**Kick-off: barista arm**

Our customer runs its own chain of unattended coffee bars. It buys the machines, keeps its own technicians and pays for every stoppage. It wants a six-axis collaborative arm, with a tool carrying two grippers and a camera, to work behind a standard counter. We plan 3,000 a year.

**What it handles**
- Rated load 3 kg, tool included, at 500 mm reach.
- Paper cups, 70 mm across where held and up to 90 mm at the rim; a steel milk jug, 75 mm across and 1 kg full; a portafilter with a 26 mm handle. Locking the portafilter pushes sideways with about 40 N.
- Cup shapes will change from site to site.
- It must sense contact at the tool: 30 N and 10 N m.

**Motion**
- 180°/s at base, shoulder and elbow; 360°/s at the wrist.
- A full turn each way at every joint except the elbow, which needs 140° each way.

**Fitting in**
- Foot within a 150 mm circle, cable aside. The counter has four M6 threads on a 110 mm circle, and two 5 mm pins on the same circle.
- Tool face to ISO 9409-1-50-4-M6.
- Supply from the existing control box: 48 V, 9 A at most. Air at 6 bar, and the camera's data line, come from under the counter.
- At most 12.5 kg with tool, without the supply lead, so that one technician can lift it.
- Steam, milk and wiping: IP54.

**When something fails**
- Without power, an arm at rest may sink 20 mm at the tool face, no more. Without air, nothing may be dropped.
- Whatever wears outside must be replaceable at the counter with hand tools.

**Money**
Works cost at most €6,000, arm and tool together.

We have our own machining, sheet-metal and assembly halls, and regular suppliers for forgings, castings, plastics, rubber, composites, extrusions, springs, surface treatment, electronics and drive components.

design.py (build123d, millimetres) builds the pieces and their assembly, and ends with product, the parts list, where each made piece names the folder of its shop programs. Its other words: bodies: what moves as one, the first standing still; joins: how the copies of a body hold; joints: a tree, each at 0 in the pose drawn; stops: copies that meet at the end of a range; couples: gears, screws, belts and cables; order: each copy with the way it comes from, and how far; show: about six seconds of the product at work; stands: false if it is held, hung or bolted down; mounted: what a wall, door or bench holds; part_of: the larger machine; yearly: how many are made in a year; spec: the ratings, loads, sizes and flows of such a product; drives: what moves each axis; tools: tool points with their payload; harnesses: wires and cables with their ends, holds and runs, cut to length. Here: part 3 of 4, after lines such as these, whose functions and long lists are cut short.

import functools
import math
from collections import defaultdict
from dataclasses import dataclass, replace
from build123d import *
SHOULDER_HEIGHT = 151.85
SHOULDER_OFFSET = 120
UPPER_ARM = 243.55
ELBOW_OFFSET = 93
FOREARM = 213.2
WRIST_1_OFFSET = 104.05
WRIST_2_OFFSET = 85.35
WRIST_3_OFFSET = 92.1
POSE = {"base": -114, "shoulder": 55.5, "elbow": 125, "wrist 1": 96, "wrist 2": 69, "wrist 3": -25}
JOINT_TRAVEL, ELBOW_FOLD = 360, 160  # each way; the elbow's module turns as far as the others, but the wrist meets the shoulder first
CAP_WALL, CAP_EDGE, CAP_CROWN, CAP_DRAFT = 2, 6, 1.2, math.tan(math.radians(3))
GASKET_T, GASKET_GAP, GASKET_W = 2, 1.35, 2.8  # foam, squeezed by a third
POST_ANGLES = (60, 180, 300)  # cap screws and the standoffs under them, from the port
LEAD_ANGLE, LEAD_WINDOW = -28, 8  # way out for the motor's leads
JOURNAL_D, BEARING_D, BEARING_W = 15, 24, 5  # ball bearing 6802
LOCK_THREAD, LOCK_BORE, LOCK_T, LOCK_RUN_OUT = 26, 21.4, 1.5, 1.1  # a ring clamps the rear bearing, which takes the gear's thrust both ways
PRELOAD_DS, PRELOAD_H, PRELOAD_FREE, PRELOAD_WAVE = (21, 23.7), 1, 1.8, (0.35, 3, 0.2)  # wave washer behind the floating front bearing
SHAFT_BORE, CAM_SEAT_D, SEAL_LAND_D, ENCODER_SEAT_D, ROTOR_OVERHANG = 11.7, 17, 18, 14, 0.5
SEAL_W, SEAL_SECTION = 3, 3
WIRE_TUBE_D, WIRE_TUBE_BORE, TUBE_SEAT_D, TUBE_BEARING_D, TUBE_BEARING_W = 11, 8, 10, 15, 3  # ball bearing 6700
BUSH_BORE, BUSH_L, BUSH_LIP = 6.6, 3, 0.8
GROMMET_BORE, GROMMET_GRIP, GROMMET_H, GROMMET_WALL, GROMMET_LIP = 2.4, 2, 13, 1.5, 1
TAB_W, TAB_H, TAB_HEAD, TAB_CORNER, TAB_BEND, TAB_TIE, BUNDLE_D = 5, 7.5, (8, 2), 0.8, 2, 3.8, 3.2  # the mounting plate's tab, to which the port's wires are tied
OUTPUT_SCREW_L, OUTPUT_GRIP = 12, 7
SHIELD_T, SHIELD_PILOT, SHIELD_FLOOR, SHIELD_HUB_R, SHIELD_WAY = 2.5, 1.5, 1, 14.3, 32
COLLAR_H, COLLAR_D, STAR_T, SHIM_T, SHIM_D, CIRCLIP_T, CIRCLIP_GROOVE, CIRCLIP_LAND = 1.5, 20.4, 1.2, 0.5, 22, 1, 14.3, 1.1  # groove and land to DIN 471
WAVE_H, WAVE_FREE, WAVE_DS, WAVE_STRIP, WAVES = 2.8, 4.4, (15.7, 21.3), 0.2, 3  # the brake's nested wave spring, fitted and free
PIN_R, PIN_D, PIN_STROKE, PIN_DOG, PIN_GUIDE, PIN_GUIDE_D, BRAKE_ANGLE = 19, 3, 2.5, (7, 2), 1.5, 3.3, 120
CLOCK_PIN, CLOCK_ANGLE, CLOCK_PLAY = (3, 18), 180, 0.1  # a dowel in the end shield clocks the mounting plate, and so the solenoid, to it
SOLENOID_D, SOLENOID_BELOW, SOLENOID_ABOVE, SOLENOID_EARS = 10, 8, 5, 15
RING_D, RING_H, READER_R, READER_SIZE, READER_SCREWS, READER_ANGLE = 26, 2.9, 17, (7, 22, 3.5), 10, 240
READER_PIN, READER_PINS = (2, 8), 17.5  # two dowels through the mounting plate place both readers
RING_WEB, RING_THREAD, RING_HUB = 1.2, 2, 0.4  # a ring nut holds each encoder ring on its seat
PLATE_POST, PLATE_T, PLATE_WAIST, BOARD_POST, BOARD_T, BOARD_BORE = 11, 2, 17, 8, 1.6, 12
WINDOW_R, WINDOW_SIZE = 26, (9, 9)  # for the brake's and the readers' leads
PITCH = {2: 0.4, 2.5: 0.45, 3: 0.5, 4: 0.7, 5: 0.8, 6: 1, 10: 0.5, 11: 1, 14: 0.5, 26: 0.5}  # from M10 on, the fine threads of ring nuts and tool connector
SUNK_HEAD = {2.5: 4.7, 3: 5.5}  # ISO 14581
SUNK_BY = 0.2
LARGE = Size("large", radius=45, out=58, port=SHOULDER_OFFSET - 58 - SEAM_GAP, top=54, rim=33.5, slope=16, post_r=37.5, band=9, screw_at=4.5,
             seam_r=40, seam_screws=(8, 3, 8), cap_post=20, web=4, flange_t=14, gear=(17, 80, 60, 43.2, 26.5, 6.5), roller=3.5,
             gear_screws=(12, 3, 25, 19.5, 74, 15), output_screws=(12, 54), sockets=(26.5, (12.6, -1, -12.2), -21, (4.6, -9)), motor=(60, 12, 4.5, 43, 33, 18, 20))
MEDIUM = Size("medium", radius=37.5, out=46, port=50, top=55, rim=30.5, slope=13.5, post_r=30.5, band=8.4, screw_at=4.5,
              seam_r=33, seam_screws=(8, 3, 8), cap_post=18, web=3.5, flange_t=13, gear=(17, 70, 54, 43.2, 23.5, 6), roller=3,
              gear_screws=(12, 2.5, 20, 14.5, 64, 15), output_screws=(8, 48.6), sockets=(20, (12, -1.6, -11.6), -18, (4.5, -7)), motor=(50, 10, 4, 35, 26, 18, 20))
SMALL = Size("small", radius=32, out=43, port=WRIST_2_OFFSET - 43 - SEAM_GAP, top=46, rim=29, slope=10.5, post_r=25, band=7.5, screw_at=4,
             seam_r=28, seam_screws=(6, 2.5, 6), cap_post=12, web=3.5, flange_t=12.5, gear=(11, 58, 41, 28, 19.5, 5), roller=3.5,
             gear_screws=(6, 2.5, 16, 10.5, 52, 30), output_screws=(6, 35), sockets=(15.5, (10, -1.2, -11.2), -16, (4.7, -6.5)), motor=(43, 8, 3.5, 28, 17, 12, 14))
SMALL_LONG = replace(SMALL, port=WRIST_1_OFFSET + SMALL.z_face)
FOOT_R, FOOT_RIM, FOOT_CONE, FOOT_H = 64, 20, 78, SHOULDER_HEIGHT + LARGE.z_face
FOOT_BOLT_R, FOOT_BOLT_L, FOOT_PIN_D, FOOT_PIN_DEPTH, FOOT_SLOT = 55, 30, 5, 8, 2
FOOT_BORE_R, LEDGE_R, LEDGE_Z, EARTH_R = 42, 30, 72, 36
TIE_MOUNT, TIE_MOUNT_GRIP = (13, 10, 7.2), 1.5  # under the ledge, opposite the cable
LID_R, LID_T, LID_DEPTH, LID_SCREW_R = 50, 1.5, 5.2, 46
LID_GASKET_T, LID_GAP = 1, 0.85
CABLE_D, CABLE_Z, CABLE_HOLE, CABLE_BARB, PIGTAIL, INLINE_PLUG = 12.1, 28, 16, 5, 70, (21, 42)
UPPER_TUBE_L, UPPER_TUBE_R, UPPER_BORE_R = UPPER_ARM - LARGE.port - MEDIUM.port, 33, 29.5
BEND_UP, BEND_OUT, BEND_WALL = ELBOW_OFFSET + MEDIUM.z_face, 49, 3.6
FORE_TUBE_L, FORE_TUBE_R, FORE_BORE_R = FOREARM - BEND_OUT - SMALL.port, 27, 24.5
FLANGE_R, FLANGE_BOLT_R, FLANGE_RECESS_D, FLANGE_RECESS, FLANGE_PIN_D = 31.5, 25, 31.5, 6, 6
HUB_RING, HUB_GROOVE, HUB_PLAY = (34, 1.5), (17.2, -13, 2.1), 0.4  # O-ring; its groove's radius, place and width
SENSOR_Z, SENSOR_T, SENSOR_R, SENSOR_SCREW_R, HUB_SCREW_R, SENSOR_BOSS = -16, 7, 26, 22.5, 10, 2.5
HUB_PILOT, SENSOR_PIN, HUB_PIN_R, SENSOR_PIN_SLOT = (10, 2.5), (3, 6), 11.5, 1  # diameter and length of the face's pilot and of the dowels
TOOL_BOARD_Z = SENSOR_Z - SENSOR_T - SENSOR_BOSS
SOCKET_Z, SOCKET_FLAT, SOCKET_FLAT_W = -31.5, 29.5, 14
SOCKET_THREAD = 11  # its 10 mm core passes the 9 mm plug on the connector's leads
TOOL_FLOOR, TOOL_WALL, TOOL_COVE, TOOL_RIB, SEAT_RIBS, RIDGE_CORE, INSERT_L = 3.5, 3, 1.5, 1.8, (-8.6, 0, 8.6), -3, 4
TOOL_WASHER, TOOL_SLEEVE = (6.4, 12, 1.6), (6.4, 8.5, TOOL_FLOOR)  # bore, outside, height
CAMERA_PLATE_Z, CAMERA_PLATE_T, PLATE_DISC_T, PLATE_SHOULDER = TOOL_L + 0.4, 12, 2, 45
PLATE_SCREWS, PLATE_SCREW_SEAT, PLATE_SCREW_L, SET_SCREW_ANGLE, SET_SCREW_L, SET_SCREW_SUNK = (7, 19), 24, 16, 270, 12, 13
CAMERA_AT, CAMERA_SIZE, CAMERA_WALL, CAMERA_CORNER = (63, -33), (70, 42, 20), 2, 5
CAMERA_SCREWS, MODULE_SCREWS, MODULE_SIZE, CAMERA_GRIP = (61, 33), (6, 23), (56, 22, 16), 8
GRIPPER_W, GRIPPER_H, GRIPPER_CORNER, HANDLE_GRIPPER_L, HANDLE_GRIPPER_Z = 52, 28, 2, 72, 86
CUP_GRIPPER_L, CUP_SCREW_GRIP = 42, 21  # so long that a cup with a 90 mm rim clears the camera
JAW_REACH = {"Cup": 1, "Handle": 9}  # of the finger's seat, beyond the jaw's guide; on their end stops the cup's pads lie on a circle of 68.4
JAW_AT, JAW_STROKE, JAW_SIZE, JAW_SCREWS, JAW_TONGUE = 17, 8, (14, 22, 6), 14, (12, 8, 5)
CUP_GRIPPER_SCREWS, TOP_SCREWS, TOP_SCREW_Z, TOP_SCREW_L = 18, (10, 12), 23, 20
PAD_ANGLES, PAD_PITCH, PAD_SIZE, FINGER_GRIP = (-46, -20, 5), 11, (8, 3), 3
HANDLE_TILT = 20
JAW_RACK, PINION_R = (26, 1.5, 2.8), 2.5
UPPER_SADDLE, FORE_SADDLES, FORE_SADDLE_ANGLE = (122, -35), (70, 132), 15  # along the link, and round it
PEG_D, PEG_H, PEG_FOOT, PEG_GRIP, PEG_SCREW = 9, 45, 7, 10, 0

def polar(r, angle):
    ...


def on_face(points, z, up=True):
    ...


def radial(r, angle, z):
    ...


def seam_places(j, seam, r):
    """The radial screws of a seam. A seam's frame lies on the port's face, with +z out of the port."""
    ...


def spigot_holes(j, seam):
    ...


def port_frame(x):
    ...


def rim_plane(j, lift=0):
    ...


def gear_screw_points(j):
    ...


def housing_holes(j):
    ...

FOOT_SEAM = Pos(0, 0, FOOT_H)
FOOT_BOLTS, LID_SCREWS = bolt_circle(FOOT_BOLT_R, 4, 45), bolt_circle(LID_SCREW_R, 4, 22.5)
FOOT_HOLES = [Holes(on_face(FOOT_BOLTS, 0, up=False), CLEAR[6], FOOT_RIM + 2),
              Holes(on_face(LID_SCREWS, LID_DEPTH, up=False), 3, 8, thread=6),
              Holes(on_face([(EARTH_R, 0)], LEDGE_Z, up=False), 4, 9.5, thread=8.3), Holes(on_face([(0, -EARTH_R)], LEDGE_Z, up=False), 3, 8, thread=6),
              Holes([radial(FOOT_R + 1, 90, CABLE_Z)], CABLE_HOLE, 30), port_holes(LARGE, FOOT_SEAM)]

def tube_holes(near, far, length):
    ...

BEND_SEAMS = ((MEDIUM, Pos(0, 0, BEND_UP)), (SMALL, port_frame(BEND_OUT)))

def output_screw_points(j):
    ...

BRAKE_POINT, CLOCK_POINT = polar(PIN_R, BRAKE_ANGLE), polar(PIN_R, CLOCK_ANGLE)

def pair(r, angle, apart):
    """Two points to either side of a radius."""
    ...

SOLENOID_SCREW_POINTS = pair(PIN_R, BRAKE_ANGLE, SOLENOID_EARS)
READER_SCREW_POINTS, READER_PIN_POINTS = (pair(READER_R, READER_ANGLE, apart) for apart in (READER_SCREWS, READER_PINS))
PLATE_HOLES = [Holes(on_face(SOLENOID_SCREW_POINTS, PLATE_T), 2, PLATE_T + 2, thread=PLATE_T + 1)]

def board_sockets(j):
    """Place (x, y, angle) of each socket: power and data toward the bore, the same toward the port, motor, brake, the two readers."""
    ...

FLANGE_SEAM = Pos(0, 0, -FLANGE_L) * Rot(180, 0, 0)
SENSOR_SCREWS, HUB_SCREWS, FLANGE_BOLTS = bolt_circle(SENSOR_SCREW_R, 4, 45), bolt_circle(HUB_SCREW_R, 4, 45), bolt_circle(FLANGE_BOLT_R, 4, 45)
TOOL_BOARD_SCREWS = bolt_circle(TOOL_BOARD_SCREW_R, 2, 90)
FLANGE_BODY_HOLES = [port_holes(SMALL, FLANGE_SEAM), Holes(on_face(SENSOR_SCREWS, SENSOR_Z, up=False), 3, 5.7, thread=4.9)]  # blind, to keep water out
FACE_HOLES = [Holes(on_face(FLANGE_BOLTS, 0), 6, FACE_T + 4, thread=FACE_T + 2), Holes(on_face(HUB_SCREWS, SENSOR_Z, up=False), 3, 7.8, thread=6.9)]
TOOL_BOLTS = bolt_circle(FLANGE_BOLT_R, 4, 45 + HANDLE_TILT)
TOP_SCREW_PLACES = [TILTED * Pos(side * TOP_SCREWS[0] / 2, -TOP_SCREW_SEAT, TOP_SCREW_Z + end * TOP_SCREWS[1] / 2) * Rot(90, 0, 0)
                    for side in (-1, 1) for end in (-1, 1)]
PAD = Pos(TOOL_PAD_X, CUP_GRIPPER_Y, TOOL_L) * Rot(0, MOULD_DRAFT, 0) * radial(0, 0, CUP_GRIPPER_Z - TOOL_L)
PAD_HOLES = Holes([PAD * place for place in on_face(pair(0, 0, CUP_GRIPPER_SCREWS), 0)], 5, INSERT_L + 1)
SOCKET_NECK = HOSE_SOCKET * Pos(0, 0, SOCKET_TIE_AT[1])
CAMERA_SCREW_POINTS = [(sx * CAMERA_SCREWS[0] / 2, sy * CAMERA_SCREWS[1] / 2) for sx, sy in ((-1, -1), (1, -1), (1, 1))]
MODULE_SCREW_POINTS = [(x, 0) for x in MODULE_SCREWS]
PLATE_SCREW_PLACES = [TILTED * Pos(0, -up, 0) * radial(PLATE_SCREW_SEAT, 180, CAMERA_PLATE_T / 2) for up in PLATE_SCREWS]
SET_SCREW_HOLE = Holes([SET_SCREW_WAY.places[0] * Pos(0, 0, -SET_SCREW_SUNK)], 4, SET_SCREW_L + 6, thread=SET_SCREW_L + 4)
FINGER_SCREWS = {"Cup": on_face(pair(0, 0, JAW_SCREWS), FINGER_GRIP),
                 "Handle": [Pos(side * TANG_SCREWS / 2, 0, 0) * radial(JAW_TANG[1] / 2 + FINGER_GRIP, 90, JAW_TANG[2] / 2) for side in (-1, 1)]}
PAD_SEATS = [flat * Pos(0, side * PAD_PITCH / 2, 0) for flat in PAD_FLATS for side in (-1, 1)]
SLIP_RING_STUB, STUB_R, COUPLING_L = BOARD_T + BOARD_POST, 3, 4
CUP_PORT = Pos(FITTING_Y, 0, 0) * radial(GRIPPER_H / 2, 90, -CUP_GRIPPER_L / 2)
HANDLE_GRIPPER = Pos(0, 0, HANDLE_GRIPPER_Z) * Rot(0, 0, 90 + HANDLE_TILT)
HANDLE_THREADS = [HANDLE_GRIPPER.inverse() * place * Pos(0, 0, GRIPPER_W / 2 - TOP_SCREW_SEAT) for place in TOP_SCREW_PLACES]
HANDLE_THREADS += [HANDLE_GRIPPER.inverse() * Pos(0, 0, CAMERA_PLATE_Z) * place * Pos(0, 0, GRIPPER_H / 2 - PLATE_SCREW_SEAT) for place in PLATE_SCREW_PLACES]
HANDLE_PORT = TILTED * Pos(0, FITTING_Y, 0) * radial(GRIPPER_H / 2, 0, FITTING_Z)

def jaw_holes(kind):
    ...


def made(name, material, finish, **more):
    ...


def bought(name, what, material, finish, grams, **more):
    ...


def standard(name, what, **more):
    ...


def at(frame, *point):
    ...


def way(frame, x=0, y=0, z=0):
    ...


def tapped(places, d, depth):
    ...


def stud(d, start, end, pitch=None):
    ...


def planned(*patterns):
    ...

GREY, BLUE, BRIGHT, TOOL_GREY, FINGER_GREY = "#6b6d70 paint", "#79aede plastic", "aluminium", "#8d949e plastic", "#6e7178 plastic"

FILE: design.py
# Lasting torque is the lesser of the motor's, less 0.026 N m for its two seals (x 101 x 0.7: 40, 20.8 and 7.3), and the gear's limit for average torque.
# Peak is the controller's limit, and no more than the gear's repeated peak. The elbow has the short, light gear of frame 17,
# which bears less than the large joints' long one, and holds the 15.5 N m of a level forearm under the full 3 kg without end.
# The brake's star is greased (friction 0.08 to 0.14), and slips at 59 to 103, 29 to 51 and 10 to 17 N m at the joint: from 1.5 times
# the weight's moment to less than the gear's momentary peak. Each brake is tried on the bench, and its upper shim chosen to suit.
RATINGS = {  # lasting and peak torque at the joint, speed, motor torque and amps, gear's average, repeated and momentary limits, brake spring's turns and force, grams of gear and motor parts
    "large": dict(rated=39, peak=54, speed=180, motor=0.6, amps=5.5, limits=(39, 54, 110), spring=(12, 400), gear=(45, 275, 12, 230, 50), grams=(82, 77, 55)),
    "medium": dict(rated=20, peak=28, speed=180, motor=0.32, amps=2.2, limits=(27, 37, 71), spring=(6, 200), gear=(36, 139, 8, 116, 46), grams=(50, 48, 34)),
    "small": dict(rated=7, peak=11, speed=360, motor=0.13, amps=2.2, limits=(8.9, 11, 25), spring=(2, 66), gear=(25, 77, 8, 80, 12), grams=(34, 34, 25)),
}
# Both grippers close by spring, and keep their load when the air fails. The cup's force is for the steel milk jug: a paper cup
# is taken where it is 70 across, so that the jaws reach their end stops with its wall 0.8 in at each side.
GRIP = {"Cup": 40, "Handle": 120}  # N at each jaw
CUP_UNIT = f"parallel gripper, two air cylinders 16 with rack and pinion, stroke 16, 6 bar, closed by spring with {GRIP['Cup']} N, jaw switch 24 V"
HANDLE_UNIT = f"parallel gripper, two air cylinders 20 with rack and pinion, stroke 16, 6 bar, closed by spring with {GRIP['Handle']} N"
SOLENOID_UNIT = f"tubular pull solenoid 12 V, 1.5 W, body {SOLENOID_D} h7, stroke {PIN_STROKE}, with return spring and hardened stepped plunger"
PIECES = {
    **made("Foot", "aluminium 6061-T6", BRIGHT, threads=planned(*FOOT_HOLES)),
    **made("Foot lid", "aluminium 5052-H32", BRIGHT),
    **made("Lid gasket", "rubber NBR", "black rubber"),
    **made("Upper tube", "aluminium 6061-T6", BRIGHT, threads=planned(*tube_holes(LARGE, MEDIUM, UPPER_TUBE_L))),
    **made("Forearm tube", "aluminium 6061-T6", BRIGHT, threads=planned(*tube_holes(SMALL, SMALL, FORE_TUBE_L))),
    **made("Elbow bend", "aluminium A356", GREY),
    **made("Housing long", "aluminium A380", GREY, threads=planned(*housing_holes(SMALL_LONG))),
    **made("Brake collar", "phosphor bronze", "bronze"),
    **made("Brake star", "steel C45", "blackened steel"),  # fitted with MoS2 paste on both faces
    **made("Drive board endless", "FR4", "green"),
    **made("Flange body", "aluminium 6061-T6", BRIGHT, threads=planned(*FLANGE_BODY_HOLES) + tapped([radial(SOCKET_FLAT, 0, SOCKET_Z)], SOCKET_THREAD, 5)),
    **made("Flange face", "aluminium 7075-T6", BRIGHT, threads=planned(*FACE_HOLES)),
    **made("Tool board", "FR4", "green"),
    **made("Tool body", "PA6-GF30", TOOL_GREY),
    **made("Camera plate", "aluminium 6061-T6", BRIGHT, threads=planned(SET_SCREW_HOLE)),
    **made("Camera housing", "PC-ABS", "#b4b8be plastic"),
    **made("Cup finger", "PA12", FINGER_GREY),
    **made("Handle finger", "PA12", FINGER_GREY),
    **made("Upper saddle", "PA6-GF30", TOOL_GREY),
    **made("Forearm saddle", "PA6-GF30", TOOL_GREY),
    **made("Hose peg", "TPU", TOOL_GREY),
    **standard("Bearing inner ring", "BEARING 6802"),
    **standard("Bearing outer ring", "BEARING 6802"),
    **bought("Front seal", "rotary shaft seal 15 x 21 x 3, nbr, springless", "rubber", "black rubber", 1),
    **bought("Bulkhead seal", "rotary shaft seal 18 x 24 x 3, nbr, springless", "rubber", "black rubber", 1.2),
    **bought("Preload washer", f"bearing preload wave spring washer {PRELOAD_DS[0]} x {PRELOAD_DS[1]} x {PRELOAD_WAVE[0]}, free {PRELOAD_FREE}, 20 N at {PRELOAD_H}",
             "spring steel", "bright steel", 0.3, flexible=True),
    **bought("Lock ring", f"slotted retaining ring with outside thread M{LOCK_THREAD} x {PITCH[LOCK_THREAD]}, {LOCK_T} thick, with locking patch", "steel", "blackened steel", 1.9,
             threads=stud(LOCK_THREAD, -LOCK_T, 0)),
    **bought("Coupling sleeve", f"silicone sleeve 5.8 x 8.2 x {COUPLING_L}", "silicone", "white plastic", 0.15),
    **standard("Hub ring", "ORING {}x{}".format(*HUB_RING)),
    **bought("Brake shim", "shim ring DIN 988 15 x 22 x 0.5", "spring steel", "bright steel", 0.8),  # one at each side of the brake's spring; the upper one is chosen
    **bought("Circlip", "shaft circlip DIN 471 15 x 1, groove 14.3 x 1.1", "spring steel", "blackened spring steel", 0.7, flexible=True),
    **bought("Solenoid", SOLENOID_UNIT, "steel", "zinc steel", 7),
    **bought("Brake pin", SOLENOID_UNIT, "steel", "bright steel", 1.7),
    **bought("Motor encoder ring", "magnetic encoder ring 26, bore 14, incremental", "steel", "blackened steel", 6),
    **bought("Output encoder ring", "magnetic encoder ring 26, bore 10, absolute 18 bit", "steel", "blackened steel", 7),
    **bought("Motor reader", "incremental encoder reader 3.3 V, with leads", "PBT-GF30", "black plastic", 1, threads=tapped(on_face(pair(0, 0, READER_SCREWS), READER_SIZE[2]), 2, READER_SIZE[2])),
    **bought("Output reader", "absolute encoder reader 3.3 V, SPI, with leads", "PBT-GF30", "black plastic", 1),
    **bought("Tube bush", f"flanged cable bush {BUSH_BORE} x {WIRE_TUBE_BORE} x {BUSH_L}, rounded mouth", "acetal (POM)", "black plastic", 0.1),
    **bought("Wire grommet", f"rubber sleeve grommet for a {BOARD_BORE} mm hole in {BOARD_T} mm, {GROMMET_H} high, bore {GROMMET_BORE}", "rubber", "black rubber", 1),
    **bought("Tube bearing inner ring", "ball bearing 6700, 10 x 15 x 3", "bearing steel", "bright steel", 0.5),
    **bought("Tube bearing outer ring", "ball bearing 6700, 10 x 15 x 3", "bearing steel", "bright steel", 0.9),
    **bought("Slip ring case", "capsule slip ring 12.5, 4 ways, 60 V, 2 A, solder pins", "PBT-GF30", "black plastic", 4),
    **bought("Slip ring rotor", "capsule slip ring 12.5, 4 ways, 60 V, 2 A, solder pins", "PBT-GF30", "brass", 3),
    **bought("Force sensor", "six-axis force and torque sensor element 52 x 7, measures 30 N and 10 N m over the tared payload, bears 500 N and 30 N m, with leads", "aluminium 7075-T6", BRIGHT, 37,
             threads=tapped(on_face(TOOL_BOARD_SCREWS, TOOL_BOARD_Z, up=False), 2, 6)),
    **bought("Tool socket", "circular connector M8 A, 8 pins, panel, front mount, 30 V, 1.5 A, with leads", "brass", "nickel", 6, threads=stud(SOCKET_THREAD, 0, 5) + stud(8, -8, -2, 1)),
    **bought("Tool plug", "moulded angled cable plug M8 A, 8 pins, 30 V, 1.5 A", "TPU", "#c9c9c4 plastic", 5, threads=[stud(8, -3, -8, 1)[0] | {"male": False}]),
    **bought("Base cable", "moulded supply pigtail 12.1 with inline power plug, 48 V, 10 A", "TPE", "black rubber", 25),
    **bought("Base connector", "moulded supply pigtail 12.1 with inline power plug, 48 V, 10 A", "brass", "nickel", 55),
    **bought("Cup gripper", CUP_UNIT, "aluminium 6061-T6", "#b9b6ab paint", 170,
             threads=tapped([CUP_PORT], 5, 5)),

    **bought("Cup jaw", CUP_UNIT, "steel", "bright steel", 16, threads=tapped(*jaw_holes("Cup"))),
    **bought("Handle gripper", HANDLE_UNIT, "aluminium 6061-T6", "#7a6542 paint", 235,
             threads=tapped(HANDLE_THREADS, 3, 7) + tapped([HANDLE_GRIPPER.inverse() * HANDLE_PORT], 5, 5)),
    **bought("Handle jaw", HANDLE_UNIT, "steel", "#857a62 paint", 35, threads=tapped(*jaw_holes("Handle"))),
    **bought("Cup pinion", CUP_UNIT, "steel", "bright steel", 0.6),
    **bought("Handle pinion", HANDLE_UNIT, "steel", "bright steel", 0.6),
    **bought("Straight fitting", "push-in fitting M5 for 4 mm tube", "brass", "#2a6fd0 plastic", 3, threads=stud(5, 0, 4)),
    **bought("Elbow fitting", "long swivel push-in elbow M5 for 4 mm tube", "brass", "nickel", 9, threads=stud(5, 0, 4)),
    **bought("Camera", "USB camera module with lens and M8 socket, sealed to IP67, 5 V, 1.5 W", "aluminium 6061-T6", "black plastic", 45, threads=tapped(on_face(MODULE_SCREW_POINTS, 0, up=False), 3, 6)),
    **standard("Finger pad", "FOOT {}x{}".format(*PAD_SIZE), finish="#7f8068 plastic"),
    **bought("Upper tie", "nylon tie 4.8 wide, closed round a 66 mm tube and its saddle", "pa66", "#9a9da1 plastic", 2, flexible=True),
    **bought("Forearm tie", "nylon tie 4.8 wide, closed round a 54 mm tube and its saddle", "pa66", "#9a9da1 plastic", 1.7, flexible=True),
    **bought("Socket tie", "nylon tie 2.5 wide, closed round the hose's socket", "pa66", "white plastic", 0.3, flexible=True),
    **bought("Tie mount", "screw-down saddle mount for ties to 2.5 wide, for M3", "pa66", "white plastic", 0.8),
    **standard("Foot bolt", f"ISO4762 M6x{FOOT_BOLT_L}", hosted=True),
    **standard("Pan screw", "ISO7045 M3x6"),
    **bought("Cap screw", "pan head sealing screw M3 x 6, with an O-ring under its head", "stainless steel", "bright steel", 0.7, threads=stud(3, 0, 6)),
    **standard("Peg screw", "ISO7045 M3x16"),
    **standard("Earth screw", "ISO7045 M4x8"),
    **standard("Small screw", "ISO4762 M2x4"),
    **standard("Board screw", "ISO4762 M2x6"),
    **standard("Reader screw", "ISO4762 M2x8"),
    **standard("Sensor screw", "ISO4762 M3x10"),
    **standard("Rim screw", "ISO4762 M3x8"),
    **standard("Sensor dowel", "ISO2338 {}x{}".format(*SENSOR_PIN)),
    **standard("Plate dowel", "ISO2338 {}x{}".format(*CLOCK_PIN)),
    **standard("Reader dowel", "ISO2338 {}x{}".format(*READER_PIN)),
    **standard("Tool bolt", "ISO4762 M6x12"),
    **standard("Tool washer", "ISO7089 M6"),
    **bought("Tool sleeve", "compression limiter for M6, 8.5 x 3.5", "steel", "zinc steel", 0.7),
    **standard("Tool dowel", "ISO2338 6x12"),
    **bought("Top screw", f"countersunk Torx screw ISO 14581 M3 x {TOP_SCREW_L}", "steel", "zinc steel", 0.8, threads=stud(3, 1.45, TOP_SCREW_L)),
    **standard("Plate screw", f"ISO4762 M3x{PLATE_SCREW_L}"),
    **standard("Gripper screw", "ISO4762 M4x25"),
    **standard("Insert", f"INSERT M4x{INSERT_L}"),
    **standard("Finger screw", "ISO4762 M3x8"),
    **standard("Camera screw", "ISO7045 M3x12"),
    **standard("Housing screw", "TAPPING 2.9x16"),
    **standard("Set screw", f"ISO4026 M4x{SET_SCREW_L}"),
}
for name, d in (("Motor ring nut", ENCODER_SEAT_D), ("Output ring nut", TUBE_SEAT_D)):
    PIECES |= bought(name, f"slotted retaining ring nut M{d} x {PITCH[d]}, with locking patch", "steel", "blackened steel", round(0.11 * d, 1),
                     threads=tapped([Pos(0, 0, RING_H - RING_WEB)], d, RING_H - RING_WEB))
STANDOFFS = {"Plate post": (PLATE_POST, 8), "Board post": (BOARD_POST, 6), **{f"Cap post {j.name}": (j.cap_post, 6) for j in (LARGE, MEDIUM, SMALL)}}
for name, (length, male) in STANDOFFS.items():
    PIECES |= bought(name, f"male-female hexagon standoff M3 x {length} + {male}, 5.5 across flats, brass", "brass", "nickel", round(0.22 * length, 1),
                     threads=stud(3, 0, male) + tapped([Pos(0, 0, length)], 3, 6))
for j in (LARGE, MEDIUM, SMALL):
    n, data, d = j.name, RATINGS[j.name], j.gear_screws[1]
    gear = "strain wave reducer, hat unit {}, {} across, with crossed roller bearing, 101 to 1, {} N m average, {} N m peak, {} N m momentary".format(*j.gear[:2], *data["limits"])
    motor = f"frameless torque motor {j.motor[0]} x {j.motor[1]}, bore {j.motor[4]}, 48 V, {data['motor']} N m"
    (_, seam_d, seam_l), (turns, newtons) = j.seam_screws, data["spring"]
    PIECES |= {
        **made(f"Housing {n}", "aluminium A380", GREY, threads=planned(*housing_holes(j))),
        **made(f"Cap {n}", "PC-ABS", BLUE),
        **made(f"Cap gasket {n}", "foam", "#6b6d70 plastic"),  # closed-cell EPDM
        **made(f"Band {n}", "rubber NBR", "black rubber"),
        **made(f"Slide ring {n}", "PTFE", "white plastic", flexible=True),
        **made(f"Output flange {n}", "aluminium 7075-T6", BRIGHT, threads=planned(spigot_holes(j, Pos(0, 0, j.z_face)))),
        **made(f"Motor shaft {n}", "steel C45", "bright steel", threads=stud(ENCODER_SEAT_D, -j.z_encoder - RING_H, RING_THREAD - j.z_encoder - RING_H)),
        **made(f"Wire tube {n}", "stainless steel 304", "stainless steel", threads=stud(TUBE_SEAT_D, -j.tube_l, RING_THREAD - j.tube_l)),
        **made(f"End shield {n}", "aluminium 6061-T6", BRIGHT, threads=tapped(on_face([(0, 0)], j.z_lock, up=False), LOCK_THREAD, LOCK_T)),
        **made(f"Mounting plate {n}", "steel DC01", "zinc steel", threads=planned(*PLATE_HOLES)),
        **made(f"Drive board {n}", "FR4", "green"),
        **bought(f"Flexspline {n}", gear, "alloy steel", "bright steel", data["gear"][0]),
        **bought(f"Outer race {n}", gear, "bearing steel", "grey steel", data["gear"][1]),
        **bought(f"Crossed rollers {n}", gear, "bearing steel", "chrome", data["gear"][2]),
        **bought(f"Ring gear {n}", gear, "bearing steel", "blackened steel", data["gear"][3], threads=tapped(on_face(output_screw_points(j), j.z_ring, up=False), d, 7)),
        **bought(f"Wave generator {n}", gear, "alloy steel", "bright steel", data["gear"][4]),
        **bought(f"Stator {n}", motor, "laminated silicon steel", "steel", data["grams"][0]),
        **bought(f"Windings {n}", motor, "copper, potted", "copper", data["grams"][1]),
        **bought(f"Rotor {n}", motor, "steel ring with neodymium magnets", "nickel", data["grams"][2]),
        **bought(f"Wave washer {n}", f"nested wave spring washer {WAVE_DS[0]} x {WAVE_DS[1]} x {WAVE_STRIP}, {turns} turns, {WAVES} waves, free {WAVE_FREE}, {newtons} N at {WAVE_H}",
                 "spring steel", "bright steel", round(1.3 * WAVE_STRIP * turns, 1), flexible=True),
        **standard(f"Gear screw {n}", f"ISO4762 M{d}x{j.gear_screws[2]}"),
        **standard(f"Output screw M{d}", f"ISO4762 M{d}x{OUTPUT_SCREW_L}"),
        **bought(f"Seam screw M{seam_d}", f"countersunk Torx screw ISO 14581 M{seam_d} x {seam_l}", "steel", "zinc steel", 0.4,
                 threads=stud(seam_d, 0.2 + (SUNK_HEAD[seam_d] - seam_d) / 2, seam_l)),
    }

# ================================================================ Where everything stands
COUNTER = Pos(0, 0, FOOT_BOLT_L - FOOT_RIM)  # the mounting face; the bolts' tips lie on z = 0
HOUSING, OUTPUT = {}, {}  # each joint's frame, as its housing and as its output flange are turned
OUTPUT["base"] = COUNTER * Pos(0, 0, SHOULDER_HEIGHT)
HOUSING["base"] = OUTPUT["base"] * Rot(0, 0, POSE["base"])
OUTPUT["shoulder"] = HOUSING["base"] * port_frame(SHOULDER_OFFSET)
HOUSING["shoulder"] = OUTPUT["shoulder"] * Rot(0, 0, 90 + POSE["shoulder"])
HOUSING["elbow"] = HOUSING["shoulder"] * Pos(UPPER_ARM, 0, 0) * Rot(0, 0, 180)
OUTPUT["elbow"] = HOUSING["elbow"] * Rot(0, 0, POSE["elbow"] - 180)
BEND = OUTPUT["elbow"] * Pos(0, 0, -ELBOW_OFFSET)
HOUSING["wrist 1"] = BEND * Pos(FOREARM, 0, 0) * Rot(0, 180, 0)
OUTPUT["wrist 1"] = HOUSING["wrist 1"] * Rot(0, 0, POSE["wrist 1"])
HOUSING["wrist 2"] = OUTPUT["wrist 1"] * port_frame(WRIST_1_OFFSET).inverse()
OUTPUT["wrist 2"] = HOUSING["wrist 2"] * Rot(0, 0, POSE["wrist 2"])
HOUSING["wrist 3"] = OUTPUT["wrist 2"] * port_frame(WRIST_2_OFFSET).inverse()
OUTPUT["wrist 3"] = HOUSING["wrist 3"] * Rot(0, 0, POSE["wrist 3"])
FLANGE = OUTPUT["wrist 3"] * Pos(0, 0, -WRIST_3_OFFSET) * Rot(180, 0, 0)
TOOL = FLANGE * Rot(0, 0, 90 - HANDLE_TILT)
CAMERA = TOOL * Pos(*CAMERA_AT, CAMERA_PLATE_Z + CAMERA_PLATE_T)
GRIPPER = {"Cup": TOOL * PAD * Pos(0, 0, CUP_GRIPPER_L), "Handle": TOOL * HANDLE_GRIPPER}
TOOL_BOARD = FLANGE * Pos(0, 0, TOOL_BOARD_Z) * Rot(180, 0, 0)
SADDLES = [HOUSING["shoulder"] * port_frame(UPPER_SADDLE[0]) * Rot(0, 0, UPPER_SADDLE[1]),
           *[BEND * port_frame(along) * Rot(0, 0, FORE_SADDLE_ANGLE) * Rot(turn, 0, 0) for along, turn in zip(FORE_SADDLES, (180, 0))]]
ELBOW_FITTING, TOOL_SOCKET = TOOL * HANDLE_PORT, FLANGE * radial(SOCKET_FLAT, 0, SOCKET_Z)
TOOL_PLUG = TOOL_SOCKET * Rot(0, 0, 90)
CABLE, FOOT_MOUNT = COUNTER * Rot(0, 0, 90), COUNTER * Pos(0, -EARTH_R, LEDGE_Z) * Rot(180, 0, 0)
AXES = {  # size, housing, the link that the housing belongs to, the link on its output
    "base": (LARGE, "Housing large", "shoulder link", "foot"),
    "shoulder": (LARGE, "Housing large", "upper arm", "shoulder link"),
    "elbow": (MEDIUM, "Housing medium", "upper arm", "forearm"),
    "wrist 1": (SMALL, "Housing small", "forearm", "wrist 1 link"),
    "wrist 2": (SMALL_LONG, "Housing long", "wrist 1 link", "wrist 2 link"),
    "wrist 3": (SMALL, "Housing small", "wrist 2 link", "tool"),
}
GEAR_RATIO = 101

PLACES, BODIES, FITTED = defaultdict(list), defaultdict(list), {}
JOINS, JOINTS, COUPLES, DRIVES, STOPS, ORDER = [], [], [], [], [], []


def put(piece, body, place):
    """Places one more copy of a piece, and gives its name."""
    PLACES[piece].append(place)
    BODIES[body].append(f"{piece}-{len(PLACES[piece])}")
    return BODIES[body][-1]


def step(copies, frame=None, side=1, travel=90):
    """One step of the order: from the +z or -z side of a frame."""
    copies = [copies] if isinstance(copies, str) else copies
    return {"put": copies, "from": way(frame, z=side), "travel": travel} if frame else {"put": copies}


def group(name, steps, frame, side=1, travel=110):
    return [{"group": name, "steps": steps}, step(f"@{name}", frame, side, travel)]


def screws(piece, body, frame, places, travel=40):
    """Screws and standoffs that go into metal are bought with a locking patch."""
    return step([put(piece, body, frame * place) for place in places], frame * places[0], travel=travel)


def join(how, first, *others):
    JOINS.extend([first, other, how] for other in others)


def joint(name, kind, on, moves, frame, axis, **more):
    JOINTS.append({"name": name, "type": kind, "on": on, "moves": moves, "at": at(frame, 0, 0, 0), "axis": axis, **more})


def fit_drive(axis, housing):
    """Motor, shaft, gear and output flange of one joint."""
    (j, _, case, out), h, o, spin = AXES[axis], HOUSING[axis], OUTPUT[axis], f"{axis} rotor"
    n = j.name
    seal = put("Bulkhead seal", case, h * Pos(0, 0, j.z_seat + SEAL_W) * Rot(180, 0, 0))
    stator = [put(f"{part} {n}", case, h * Pos(0, 0, j.z_stack)) for part in ("Stator", "Windings")]
    shaft, rotor = put(f"Motor shaft {n}", spin, h), put(f"Rotor {n}", spin, h * Pos(0, 0, j.z_stack))
    rear, front = [[put(f"Bearing {ring} ring", body, h * Pos(0, 0, z - BEARING_W)) for ring, body in (("inner", spin), ("outer", seat))]
                   for z, seat in ((j.z_collar, case), (j.z_ring, out))]
    shield, lock = put(f"End shield {n}", case, h), put("Lock ring", case, h * Pos(0, 0, j.z_lock))
    dowel, preload = put("Plate dowel", case, h * Pos(*CLOCK_POINT, j.z_sleeve - SHIELD_PILOT)), put("Preload washer", out, o * Pos(0, 0, j.z_preload))
    gear = [put(f"{part} {n}", case, h) for part in ("Flexspline", "Outer race", "Crossed rollers")] + [put(f"Ring gear {n}", out, o)]
    cam, flange = put(f"Wave generator {n}", spin, h), put(f"Output flange {n}", out, o)
    front_seal, tube = put("Front seal", out, o * Pos(0, 0, j.z_seal)), put(f"Wire tube {n}", out, o * Pos(0, 0, j.z_end))
    join("press", housing, seal), join("glue", housing, stator[0]), join("glue", shaft, rotor), join("press", shaft, rear[0], cam, front[0])
    join("press", shield, dowel), join("press", flange, front_seal), join("glue", flange, tube)
    mouths = [o * Pos(0, 0, j.z_end) * Rot(180, 0, 0), o * Pos(0, 0, j.z_end + j.tube_l)][:1 if axis == "wrist 3" else 2]
    bushes = [put("Tube bush", out, mouth) for mouth in mouths]
    join("press", tube, *bushes)
    FITTED[axis] = dict(stator=stator[0], windings=stator[1], rotor=rotor, shaft=shaft, tube=tube, cam=cam, flexspline=gear[0], ring=gear[3])
    return [
        step(seal, h, -1), step(stator, h),
        *group(f"{axis} shaft", [step(shaft), step(rotor, h),  # the press bears on the inner ring, through the shield's bore
                                 *group(f"{axis} shield", [step(shield), step(dowel, h), step(rear, h, -1), step(lock, h, -1)], h)], h),
        screws("Plate post", case, h, post_places(j, j.z_shield), 70),
        step(gear, h, -1), screws(f"Gear screw {n}", case, h, on_face(gear_screw_points(j), j.z_seat - j.gear_screws[3], up=False)),
        step(cam, h, -1), step(front, h, -1),  # both are pressed on while the shaft stands on its rear end
        *group(f"{axis} output", [step(flange), step(front_seal, h), step(preload, h), step(tube, h), *map(step, bushes, mouths)], h, -1),
        screws(f"Output screw M{j.gear_screws[1]}", out, o, on_face(output_screw_points(j), j.z_ring - OUTPUT_GRIP, up=False)),
    ]


def post_places(j, z):
    return [Rot(0, 0, angle) * Pos(j.post_r, 0, z) for angle in POST_ANGLES]


def fit_rear(axis):
    """Brake, encoders and board of one joint."""
    (j, _, case, out), h, spin, fitted = AXES[axis], HOUSING[axis], f"{axis} rotor", FITTED[axis]
    n, stage = j.name, lambda z, turn=0: h * Pos(0, 0, z) * Rot(0, 0, turn)
    thrust = j.z_star + STAR_T
    brake = [put("Brake collar", spin, stage(j.z_collar)), put("Brake star", f"{axis} brake star", stage(j.z_star, BRAKE_ANGLE + 45)), put("Brake shim", spin, stage(thrust)),
             put(f"Wave washer {n}", spin, stage(thrust + SHIM_T)), put("Brake shim", spin, stage(j.z_circlip - SHIM_T)), put("Circlip", spin, stage(j.z_circlip))]
    motor_ring, output_ring = [[put(f"{kind} encoder ring", body, stage(z)), put(f"{kind} ring nut", body, stage(z + RING_WEB))]
                               for kind, body, z in (("Motor", spin, j.z_encoder), ("Output", out, j.z_output))]
    plate = put(f"Mounting plate {n}", case, stage(j.z_plate))
    bearing = [put(f"Tube bearing {ring} ring", body, stage(j.z_plate)) for ring, body in (("inner", out), ("outer", case))]
    pin_place, reader_place = stage(j.z_deck, BRAKE_ANGLE) * Pos(PIN_R, 0, 0), stage(j.z_deck, READER_ANGLE) * Pos(READER_R, 0, 0)
    solenoid = [put("Solenoid", case, pin_place), put("Brake pin", f"{axis} brake pin", pin_place)]
    readers = [put("Motor reader", case, reader_place * Pos(0, 0, -PLATE_T - READER_SIZE[2])), put("Output reader", case, reader_place)]
    board = put("Drive board endless" if axis == "wrist 3" else f"Drive board {n}", case, stage(j.z_board))
    dowels = [put("Reader dowel", case, h * Pos(x, y, j.z_plate + (PLATE_T - READER_PIN[1]) / 2)) for x, y in READER_PIN_POINTS]
    join("glue", fitted["shaft"], brake[0]), join("press", plate, *dowels)
    if axis == "wrist 3":  # the slip ring is soldered to the loose board
        centre = [put(f"Slip ring {part}", body, stage(j.z_board + BOARD_T)) for part, body in (("case", case), ("rotor", out))]
        coupling = [put("Coupling sleeve", out, stage(j.z_end + j.tube_l - COUPLING_L))]
        join("solder", centre[0], board), join("press", *coupling, centre[1], fitted["tube"])
    else:
        centre, coupling = [put("Wire grommet", case, stage(j.z_board))], []
    fitted.update(clutch=[brake[2], brake[1]], solenoid=solenoid, readers=readers, plate=plate, board=board, grommet=centre[0], pin_place=pin_place, reader_place=reader_place)
    return [
        *[step(copy, h) for copy in (*brake, *motor_ring)],
        *group(f"{axis} plate", [step(plate), step(dowels, h), step(readers[0], h, -1), step(readers[1], h),
                                 screws("Reader screw", case, h, on_face(READER_SCREW_POINTS, j.z_deck + READER_SIZE[2])), step(solenoid, h),
                                 screws("Small screw", case, h, on_face(SOLENOID_SCREW_POINTS, j.z_deck + 1.5))], h),
        step(bearing, h), screws("Board post", case, h, post_places(j, j.z_deck), 60), *[step(copy, h) for copy in (*output_ring, *coupling)],
        *group(f"{axis} board", [step(board), step(centre, h)], h),
        screws(f"Cap post {n}", case, h, post_places(j, j.z_board + BOARD_T)),
    ]


def fit_joint(axis, frame, side=1):
    """Builds one joint module aside, and brings it to the arm."""
    (j, piece, case, out), h = AXES[axis], HOUSING[axis]
    housing = put(piece, case, h)
    ORDER.extend(group(f"{axis} module", [step(housing), *fit_drive(axis, housing), *fit_rear(axis)], frame, side, 30))


def close_seam(j, seam, body):
    """Radial screws, then slide ring and band. The ring is split; the rubber band waits stretched on the barrel"""
    for place in seam_places(j, seam, j.neck_r - SUNK_BY + 0.2):
        ORDER.append(step(put(f"Seam screw M{j.seam_screws[1]}", body, place), place, travel=12))
    ORDER.extend({"put": [put(f"{piece} {j.name}", body, seam)], "in_place": "opened"} for piece in ("Slide ring", "Band"))


def fit_arm():
    port = {axis: HOUSING[axis] * port_frame(AXES[axis][0].port) for axis in AXES}
    foot = put("Foot", "foot", COUNTER)
    pigtail = [put("Base cable", "foot", CABLE), put("Base connector", "foot", CABLE * radial(FOOT_R + PIGTAIL, 0, INLINE_PLUG[0] / 2))]
    join("press", foot, pigtail[0])
    ORDER.extend([step(foot), step(pigtail, CABLE * port_frame(0)), screws("Earth screw", "foot", COUNTER, on_face([(EARTH_R, 0)], LEDGE_Z - 0.8, up=False), 90),
                  step(put("Tie mount", "foot", FOOT_MOUNT), FOOT_MOUNT), screws("Pan screw", "foot", FOOT_MOUNT, [Pos(0, 0, TIE_MOUNT_GRIP)], 90)])
    fit_joint("base", COUNTER), close_seam(LARGE, COUNTER * FOOT_SEAM, "foot")
    fit_joint("shoulder", port["base"]), close_seam(LARGE, port["base"], "shoulder link")
    ORDER.append(step(put("Upper tube", "upper arm", port["shoulder"]), port["shoulder"], travel=30)), close_seam(LARGE, port["shoulder"], "upper arm")
    fit_joint("elbow", port["elbow"], -1), close_seam(MEDIUM, port["elbow"], "upper arm")
    bend_top, bend_side = (BEND * seam for _, seam in BEND_SEAMS)
    ORDER.append(step(put("Elbow bend", "forearm", BEND), BEND, -1, 30)), close_seam(MEDIUM, bend_top, "forearm")
    ORDER.append(step(put("Forearm tube", "forearm", bend_side), bend_side, travel=30)), close_seam(SMALL, bend_side, "forearm")
    for axis in ("wrist 1", "wrist 2", "wrist 3"):
        fit_joint(axis, port[axis], -1), close_seam(SMALL, port[axis], AXES[axis][2])


def fit_flange():
    body, face, sensor = (put(piece, "tool", FLANGE) for piece in ("Flange body", "Flange face", "Force sensor"))
    rim_pin, hub_pin = (put("Sensor dowel", "tool", FLANGE * Pos(r, 0, SENSOR_Z - SENSOR_PIN[1] / 2)) for r in (SENSOR_SCREW_R, HUB_PIN_R))
    join("press", body, rim_pin), join("press", face, hub_pin)
    ORDER.extend(group("tool flange", [
        step(body), step(rim_pin, FLANGE, -1), step(sensor, FLANGE, -1), screws("Rim screw", "tool", FLANGE, on_face(SENSOR_SCREWS, SENSOR_Z - SENSOR_T + 3, up=False)),
        *group("face", [step(face), step(hub_pin, FLANGE, -1), {"put": [put("Hub ring", "tool", FLANGE * Pos(0, 0, HUB_GROOVE[1] + HUB_GROOVE[2] / 2))], "in_place": "opened"}], FLANGE),
        screws("Sensor screw", "tool", FLANGE, on_face(HUB_SCREWS, SENSOR_Z - SENSOR_T + 3, up=False)),
        step(put("Tool board", "tool", TOOL_BOARD), TOOL_BOARD), screws("Board screw", "tool", TOOL_BOARD, on_face(TOOL_BOARD_SCREWS, BOARD_T)),
        step(put("Tool socket", "tool", TOOL_SOCKET), TOOL_SOCKET)], FLANGE, travel=30))
    close_seam(SMALL, FLANGE * FLANGE_SEAM, "tool")


def fit_covers():
    for axis, (j, _, case, _) in AXES.items():
        h, seats = HOUSING[axis], post_places(j, j.z_boss + CAP_WALL)
        rim = h * rim_plane(j, GASKET_GAP - GASKET_T).location
        cap, gasket = put(f"Cap {j.name}", case, h), put(f"Cap gasket {j.name}", case, rim)
        join("glue", gasket, cap)
        ORDER.extend(group(f"{axis} cap", [step(cap), step(gasket, rim, -1)], h, travel=40))
        if axis == "base":
            seat = seats.pop(PEG_SCREW)
            ORDER.extend([step(put("Hose peg", case, h * seat), h, travel=20), screws("Peg screw", case, h, [seat * Pos(0, 0, PEG_GRIP)], 55)])
        ORDER.append(screws("Cap screw", case, h, seats, 15))
    lid = LID_DEPTH - LID_GAP - LID_T
    ORDER.extend([*[step(put(piece, "foot", COUNTER * Pos(0, 0, z)), COUNTER, -1, 20) for piece, z in (("Lid gasket", lid + LID_T), ("Foot lid", lid))],
                  screws("Pan screw", "foot", COUNTER, on_face(LID_SCREWS, lid, up=False), 15)])
    ORDER.extend({"put": [put("Foot bolt", "foot", COUNTER * Pos(x, y, FOOT_RIM))], "path": [[0, 0, 35], [8 * x, 8 * y, 0]]} for x, y in FOOT_BOLTS)


def fit_jaws(kind, body):
    """Gives the moving parts of a gripper, and the steps that put its fingers on."""
    jaws, steps, name = [], [], kind.lower()
    for side, turn in (("left", 0), ("right", 180)):
        link, place = f"{name} finger {side}", GRIPPER[kind] * Rot(0, 0, turn) * Pos(JAW_AT, 0, 0)
        root = place * Pos(JAW_REACH[kind], 0, JAW_SIZE[2])
        jaws.append(put(f"{kind} jaw", link, place))
        finger = put(f"{kind} finger", link, root)
        steps += [step(finger, root, travel=20), screws("Finger screw", link, root, FINGER_SCREWS[kind])]
        for seat in PAD_SEATS if kind == "Cup" else ():
            pad = put("Finger pad", link, root * seat)
            join("glue", pad, finger), steps.append(step(pad, root * seat, -1, 8))
        slide = f"{name} grip" if side == "left" else f"{name} grip right"
        joint(slide, "slide", "tool", link, place, way(place, x=-1), range=[0, JAW_STROKE])
        STOPS.extend({"joint": slide, "at": end, "between": [jaws[-1], body]} for end in (0, JAW_STROKE))
    wheel, lead = f"{name} pinion", math.radians(PINION_R)
    pinion = put(f"{kind} pinion", wheel, GRIPPER[kind] * Pos(0, 0, -JAW_TONGUE[2]))
    joint(wheel, "hinge", "tool", wheel, GRIPPER[kind], way(GRIPPER[kind], z=1))
    COUPLES.append({"follows": wheel, "drive": f"{name} grip", "ratio": 1 / lead, "between": [pinion, jaws[0]], "unit": True})
    COUPLES.append({"follows": f"{name} grip right", "drive": wheel, "ratio": lead, "between": [jaws[1], pinion], "unit": True})
    DRIVES.append({"joint": f"{name} grip", "by": [body, jaws[0]], "rated": GRIP[kind], "peak": GRIP[kind], "speed": 80})
    return [*jaws, pinion], steps


def fit_tool():
    dowel, body = put("Tool dowel", "tool", FLANGE * Pos(FLANGE_BOLT_R, 0, -FLANGE_RECESS)), put("Tool body", "tool", TOOL)
    inserts = screws("Insert", "tool", TOOL, PAD_HOLES.places, 15)
    join("press", dowel, "Flange face-1"), join("press", body, *inserts["put"])  # the knurled inserts are melted in
    handle, cup = (put(f"{kind} gripper", "tool", GRIPPER[kind]) for kind in ("Handle", "Cup"))
    join("press", body, handle)  # into the cradle ribs
    (handle_jaws, handle_fingers), (cup_jaws, cup_fingers) = fit_jaws("Handle", handle), fit_jaws("Cup", cup)
    plate, (cos, sin) = TOOL * Pos(0, 0, CAMERA_PLATE_Z), polar(1, 270 + HANDLE_TILT - SET_SCREW_ANGLE)
    point = (GRIPPER_W / 2 + 1.5 * sin) / cos  # where the set screw's rim meets the gripper's end
    ORDER.extend([
        step(dowel, TOOL, travel=15), step(body, TOOL, travel=25), inserts,
        *[screws(f"Tool {piece}", "tool", TOOL, on_face(TOOL_BOLTS, z), 75) for piece, z in (("sleeve", 0), ("washer", TOOL_FLOOR), ("bolt", TOOL_FLOOR + TOOL_WASHER[2]))],
        *group("handle gripper", [step([handle, *handle_jaws]), step(put("Camera plate", "tool", plate), TOOL, -1, 45),
                                  screws("Plate screw", "tool", plate, PLATE_SCREW_PLACES),
                                  screws("Set screw", "tool", plate, [radial(point + SET_SCREW_L, SET_SCREW_ANGLE, CAMERA_PLATE_T / 2)], 25)], TOOL, travel=50),
        screws("Top screw", "tool", TOOL, TOP_SCREW_PLACES, 20),
        step(put("Elbow fitting", "tool", ELBOW_FITTING), ELBOW_FITTING, travel=10),
        step([cup, *cup_jaws], GRIPPER["Cup"], travel=20), screws("Gripper screw", "tool", GRIPPER["Cup"], on_face(pair(0, 0, CUP_GRIPPER_SCREWS), CUP_SCREW_GRIP - CUP_GRIPPER_L), 60),
        screws("Straight fitting", "tool", GRIPPER["Cup"], [CUP_PORT], 10), *handle_fingers, *cup_fingers,
        step(put("Tool plug", "tool", TOOL_PLUG), TOOL_PLUG, travel=10)])


def fit_saddles():
    for place, (link, body, turn) in zip(SADDLES, (("Upper", "upper arm", 0), ("Forearm", "forearm", 0), ("Forearm", "forearm", 180))):
        saddle, tie = put(f"{link} saddle", body, place), put(f"{link} tie", body, place * Rot(turn, 0, 0))
        join("tie", tie, saddle, f"{link} tube-1")
        ORDER.extend([step(saddle, place * port_frame(0), travel=15), {"put": [tie], "in_place": "tied"}])


def fit_camera():
    """Once the hose is laid, its sealed plug is drawn out through the hood and screwed into the camera; the socket is tied last."""
    tie = put("Socket tie", "tool", TOOL * SOCKET_NECK)
    join("tie", tie, "Tool body-1")
    way_out = [[22 * v for v in way(TOOL, z=-1)], [120 * v for v in way(TOOL, y=-1)]]
    for piece, fastener, points in (("Camera", "Camera screw", MODULE_SCREW_POINTS), ("Camera housing", "Housing screw", CAMERA_SCREW_POINTS)):
        ORDER.extend([step(put(piece, "tool", CAMERA), CAMERA, travel=55),
                      {"put": [put(fastener, "tool", CAMERA * seat) for seat in on_face(points, -CAMERA_GRIP, up=False)], "path": way_out}])
    ORDER.append({"put": [tie], "in_place": "tied"})


def list_axes():
    for axis, (j, _, case, out) in AXES.items():
        h, fitted, data = HOUSING[axis], FITTED[axis], RATINGS[j.name]
        housing_moves = axis in ("base", "shoulder")
        on, moves = (out, case) if housing_moves else (case, out)
        travel = [side * ELBOW_FOLD - POSE[axis] if axis == "elbow" else side * JOINT_TRAVEL for side in (-1, 1)]
        joint(axis, "hinge", on, moves, h, way(h, z=1), range=travel)
        joint(f"{axis} rotor", "hinge", case, f"{axis} rotor", h, way(h, z=1))
        joint(f"{axis} brake slip", "hinge", f"{axis} rotor", f"{axis} brake star", h, way(h, z=1), holds_by=fitted["clutch"])
        joint(f"{axis} brake", "slide", case, f"{axis} brake pin", fitted["pin_place"], way(h, z=-1), range=[0, PIN_STROKE], holds_by=fitted["solenoid"])
        STOPS.extend({"joint": f"{axis} brake", "at": end, "between": fitted["solenoid"][::-1]} for end in (0, PIN_STROKE))
        COUPLES.append({"follows": f"{axis} rotor", "drive": axis, "ratio": -GEAR_RATIO if housing_moves else GEAR_RATIO,
                        "between": [fitted["cam"], fitted["flexspline" if housing_moves else "ring"]], "unit": True})
        DRIVES.append({"joint": axis, "by": [fitted["stator"], fitted["rotor"]], "rated": data["rated"], "peak": data["peak"], "speed": data["speed"], "brake": True})


fit_arm()
fit_flange()
fit_covers()
list_axes()
fit_tool()
fit_saddles()
fit_camera()


# ================================================================ Wiring
# Rails: 48 V from the control box, which gives 9 A at most, through the base cable and from board to board; braking energy goes back to the box's resistor.
#        Where the wires get thinner, fuses guard them (+48F): 6 A slow on the elbow's board, 5 A slow on those of wrists 1 and 2, 1 A before the slip ring.
#        ENABLE, 48 V through the box's safety relay. A stop brakes the arm by its motors, then opens ENABLE and the 48 V.
#        12 V, 0.6 A on each drive board. Gate drivers and brake have it (+12S) through two switches in series, each read back: ENABLE holds one, the board's
#        second processor the other. Without it the motor has no torque and the brake pin drops, even while a turning motor feeds the 48 V rail.
#        3.3 V, 0.6 A on each board, for controllers and sensors. 24 V, 0.6 A on the tool board, for the tool connector.
# Drive boards: J1 power, J2 RS-485 and ENABLE through the bore; J3, J4 the same through the port; J5 motor, from three half bridges;
#        J6 brake solenoid, from a low-side switch; J7 motor encoder; J8 output encoder.
# Tool board: J1 from the slip ring; J2 tool connector; J3 force sensor.
# Hose: the camera's USB cable (5 V) and the grippers' air (6 bar) come from under the counter.
#        Its three loops are cut for the joints' whole travel, and keep their slack behind the arm.
HARNESSES = []
LINKS = (  # the joint that a link passes, the joints at its ends, count and AWG of its wires to a pole, and the amps of all beyond it at rated torque and speed, or the box's limit
    ("base", None, "base", 3, 24, 9), ("shoulder", "base", "shoulder", 3, 24, 9), ("upper arm", "shoulder", "elbow", 3, 24, 7.8),
    ("elbow", "elbow", "wrist 1", 2, 24, 5.6), ("wrist 1", "wrist 1", "wrist 2", 2, 26, 3.9), ("wrist 2", "wrist 2", "wrist 3", 2, 26, 2.1))
LINK_WIRE = "PTFE flex"  # fine-stranded: AWG24 bears a full turn each way in the 106 mm between a large joint's grommet and mouth, AWG26 in a small joint's 91
CABLE_END, FOOT_PLUG_AT = CABLE * Pos(FOOT_BORE_R - CABLE_BARB, 0, CABLE_Z) * Rot(0, 0, 180), 28
LINK_LENGTHS = {  # between the holds; the tails to power and data plug at the near end; those at the far end
    "base": (193, (74, 79), (35, 35)), "shoulder": (140, (40, 31), (35, 35)), "upper arm": (200, (40, 31), (37, 29)),
    "elbow": (328, (29, 31), (33, 28)), "wrist 1": (145, (23, 27), (33, 28)), "wrist 2": (121, (23, 27), (33, 28))}
CUT_LENGTHS = {
    "pigtail power": 22, "pigtail data": 17.5, "earth": 65, "slip ring": 125, "tool connector": 32, "force sensor": 26,
    **{f"{axis} {unit}": length for axis, (j, *_) in AXES.items()
       for unit, length in (("motor", 70 if j is LARGE else 60), ("brake", 31), ("motor encoder", 45), ("output encoder", 40))},
}


def pin_for_pin(a, b, wires):
    """Wires are (net, size and colour, amps)."""
    return [[net, f"{a}.{pin}", f"{b}.{pin}", kind, amps] for pin, (net, kind, amps) in enumerate(wires, 1)]

def harness(name, after, start, points, end, wires, cover=None):
    """One run between two ends."""
    via = ["a", CUT_LENGTHS[name], *points, "b"]
    HARNESSES.append({"name": name, "after": after, "ends": {"a": start, "b": end}, "runs": [{"via": via, "cover": cover} if cover else via], "wires": pin_for_pin("a", "b", wires)})


def plug(axis, ref, **more):
    return {"board": FITTED[axis]["board"], "ref": ref, **more}


def lead(copy, place, pitch):
    """Wires that come with a unit; they leave along the x of place, side by side along its y."""
    return {"on": copy, "by": "lead", "at": at(place, 0, 0, 0), "out": way(place, x=1), "row": way(place, y=1), "pitch": pitch}


def cores(nets, size, amps, colours="red black white yellow green blue brown grey"):
    return [(net, f"{size} {colour}", amps) for net, colour in zip(nets.split(), colours.split())]


def arch(axis, ref, x, y):
    """From a plug over to (x, y), and down to the board's level."""
    j = AXES[axis][0]
    (u, v, _), top = board_sockets(j)[ref], j.z_board + BOARD_T
    rise = (16.5 if j is LARGE else 10.5) if ref in ("J1", "J3", "J5") else 7
    return [at(HOUSING[axis], (u + x) / 2, (v + y) / 2, min(top + rise + math.dist((u, v), (x, y)) / 2, j.top - 4.5)), at(HOUSING[axis], x, y, top + 3)]


def by_bore(axis):
    """One end of a link: its hold, its power and data plugs with the way to each, and the way on. These plugs get their housings once the module is threaded."""
    j, h, tails = AXES[axis][0], HOUSING[axis], []
    tip = j.z_board + BOARD_T + GROMMET_H
    hold = {"by": FITTED[axis]["grommet"], "at": at(h, 0, 0, tip - GROMMET_GRIP / 2), "along": way(h, z=1)}
    for ref in ("J1", "J2"):
        x, y, _ = board_sockets(j)[ref]
        tails.append((plug(axis, ref, fitted_in_place=True, keyed="its tail reaches this socket only"), [at(h, x / 2, y / 2, (tip + j.top - CAP_WALL) / 2)]))
    return hold, tails, [at(h, 0, 0, z) for z in (j.z_deck, j.z_seat, j.z_end - 2)]


def by_port(axis, after):
    """The finished plugs come in through the port; their wires are tied to the mounting plate's tab."""
    j, h = AXES[axis][0], HOUSING[axis]
    hold = {"tie": FITTED[axis]["plate"], "at": at(h, j.lane_x, 0, j.z_deck + TAB_TIE), "along": way(h, z=1), "after": after}
    tails = [(plug(axis, ref, after=after, keyed="its tail reaches this socket only"), arch(axis, ref, j.lane_x, y)) for ref, y in (("J3", 4), ("J4", -1))]
    return hold, tails, [at(h, j.lane_x + 7, 1, 4)]


def by_foot(after, kinds):
    """The pigtail's cores end in plugs, at which the base joint parts from the foot."""
    hold, tails = {"tie": "Tie mount-1", "at": at(FOOT_MOUNT, 0, 0, TIE_MOUNT[2] + BUNDLE_D / 2), "along": way(FOOT_MOUNT, x=1), "after": after}, []
    for (kind, wires), side, by in zip(kinds.items(), (-1, 1), ("Micro-Fit 2x3", "JST SM 3")):
        pair_at = {"by": by, "at": at(CABLE_END, FOOT_PLUG_AT, -6.5 * side, -3), "row": way(CABLE, y=1)}
        harness(f"pigtail {kind}", "Base cable-1", lead("Base cable-1", CABLE_END * Pos(0, -2 * side, 1.2 * side - 1.5), 1.4), [],
                pair_at | {"out": way(CABLE_END, x=-1), "mates": f"base link.near {kind}"}, wires)
        tails.append((pair_at | {"out": way(CABLE_END, x=1), "mates": f"pigtail {kind}.b", "after": after}, [at(CABLE, -22, 4 * side - 8, CABLE_Z + 5), at(CABLE, -30, -18, 50)]))
    return hold, tails, [at(CABLE, -26, 16, LEDGE_Z - 10), at(CABLE, -8, 7, LEDGE_Z - 8)]


def wire_links():
    """Each link is laid and tested with the module whose bore it passes, and is held at both sides of the joint."""
    for name, near, far, poles, gauge, amps in LINKS:
        plus, joined = "+48F>+48V " if name == near else "+48V ", f"@{far} module"
        kinds = {"power": cores(plus * poles + "GND " * poles, f"AWG{gauge} {LINK_WIRE}", amps / poles, "red " * poles + "black " * poles),
                 "data": cores("BUS_A BUS_B ENABLE", f"AWG28 {LINK_WIRE}", 0.06, "orange white yellow")}
        link = {"name": f"{name} link", "after": f"@{name} board" if name in AXES else joined, "ends": {}, "holds": {}, "runs": [],
                "wires": [wire for kind, wires in kinds.items() for wire in pin_for_pin(f"near {kind}", f"far {kind}", wires)]}
        (span, *lengths), ways = LINK_LENGTHS[name], []
        for side, axis, tail_lengths in zip(("near", "far"), (near, far), lengths):
            link["holds"][side], tails, onward = by_bore(axis) if axis == name else by_port(axis, joined) if axis else by_foot(joined, kinds)
            ways.append(onward)
            for kind, (end, points), length in zip(kinds, tails, tail_lengths):
                link["ends"][f"{side} {kind}"] = end
                link["runs"].append([f"{side} {kind}", length, *points, side])
        bend = [at(BEND, 12, 0, 12), at(BEND, BEND_OUT + FORE_TUBE_L - 20, 0, 0)] if name == "elbow" else []
        link["runs"].append({"via": ["near", span, *ways[0], *bend, *ways[1][::-1], "far"], "cover": "twisted"})
        HARNESSES.append(link)
    ring = {"on": "Earth screw-1", "by": "ring M4", "at": at(COUNTER, EARTH_R, 0, LEDGE_Z), "out": [-0.7, 0.7, 0], "row": [0, 0, -1]}
    harness("earth", "Earth screw-1", lead("Base cable-1", CABLE_END * Pos(0, 0, 3.5), 2), [at(COUNTER, 10, 22, 52)], ring,
            [("PE", "0.75 mm2 green-yellow", 0)])


def wire_joint(axis):
    j, h, fitted = AXES[axis][0], HOUSING[axis], FITTED[axis]
    board, side, x = f"@{axis} board", h * Rot(0, 0, LEAD_ANGLE), j.radius - 7.8
    size = {"large": "AWG20", "medium": "AWG24", "small": "AWG26"}[j.name]
    harness(f"{axis} motor", fitted["windings"], lead(fitted["windings"], side * Pos(j.stator_r - 1.8, 0, j.z_stack + j.motor[1] + 1.5), 1.4),
            [at(side, j.stator_r + 6, 0, j.z_shield + 1), *arch(axis, "J5", x, -11)[::-1]], plug(axis, "J5", after=board),
            cores("U V W", f"{size} PTFE", RATINGS[j.name]["amps"], "brown blue yellow"))
    for name, copy, place, ref, angle, nets, amps in (
            ("brake", fitted["solenoid"][0], fitted["pin_place"] * Pos(SOLENOID_D / 2, 0, 3), "J6", BRAKE_ANGLE, "+12S BRAKE", 0.13),
            ("motor encoder", fitted["readers"][0], fitted["reader_place"] * Pos(READER_SIZE[0] / 2, -1.5, -PLATE_T - 2), "J7", READER_ANGLE - 4, "+3V3 GND ENC_A ENC_B", 0.03),
            ("output encoder", fitted["readers"][1], fitted["reader_place"] * Pos(READER_SIZE[0] / 2, 1.5, 1.7), "J8", READER_ANGLE + 5, "+3V3 GND CS SCK MISO MOSI", 0.05)):
        harness(f"{axis} {name}", board, lead(copy, place, 0.7), arch(axis, ref, *polar(WINDOW_R + 0.5, angle))[::-1], plug(axis, ref), cores(nets, "AWG32 PTFE", amps))


def wire_flange():
    socket, top = lambda ref: {"board": "Tool board-1", "ref": ref, "keyed": "cut to reach this socket only"}, TOOL_BOARD_Z - BOARD_T
    stub = OUTPUT["wrist 3"] * Pos(0, 0, SMALL.z_board + BOARD_T - SLIP_RING_STUB) * Rot(0, 90, 0)
    loop = [at(FLANGE, x, y, top - z) for x, y, z in ((0, 2, 16), (2, 10, 11.5), (4, 21, 10.5), (-4, 21, 10), (-2, 8, 10))]  # slack to plug it in
    harness("slip ring", "@wrist 3 module", lead("Slip ring rotor-1", stub, 0.9), loop, socket("J1"),
            cores("+48V GND BUS_A BUS_B", "AWG28 PTFE", 0.4, "red black orange white"), "twisted")
    harness("tool connector", "Tool socket-1", lead("Tool socket-1", FLANGE * Pos(SOCKET_FLAT - 5, 0, SOCKET_Z) * Rot(0, 0, 180), 0.75),
            [at(FLANGE, 17, 0, top - 15)], socket("J2"), cores("AI2 AI3 DI1 DI0 +24V DO1 DO0 GND", "AWG30 PTFE", 0.6, "white brown green yellow grey pink blue red"))
    harness("force sensor", "Tool board-1", lead("Force sensor-1", FLANGE * Pos(-21.5, 0, SENSOR_Z - SENSOR_T) * Rot(0, 90, 0), 0.7),
            [at(FLANGE, -16, 0, top - 11)], socket("J3"), cores("+3V3 GND " + " ".join(f"GAUGE_{k + 1}" for k in range(6)), "AWG32 PTFE", 0.03))


HOSE_START = {"at": [45, 70, 16], "out": [0.3, 0.9, 0.4]}
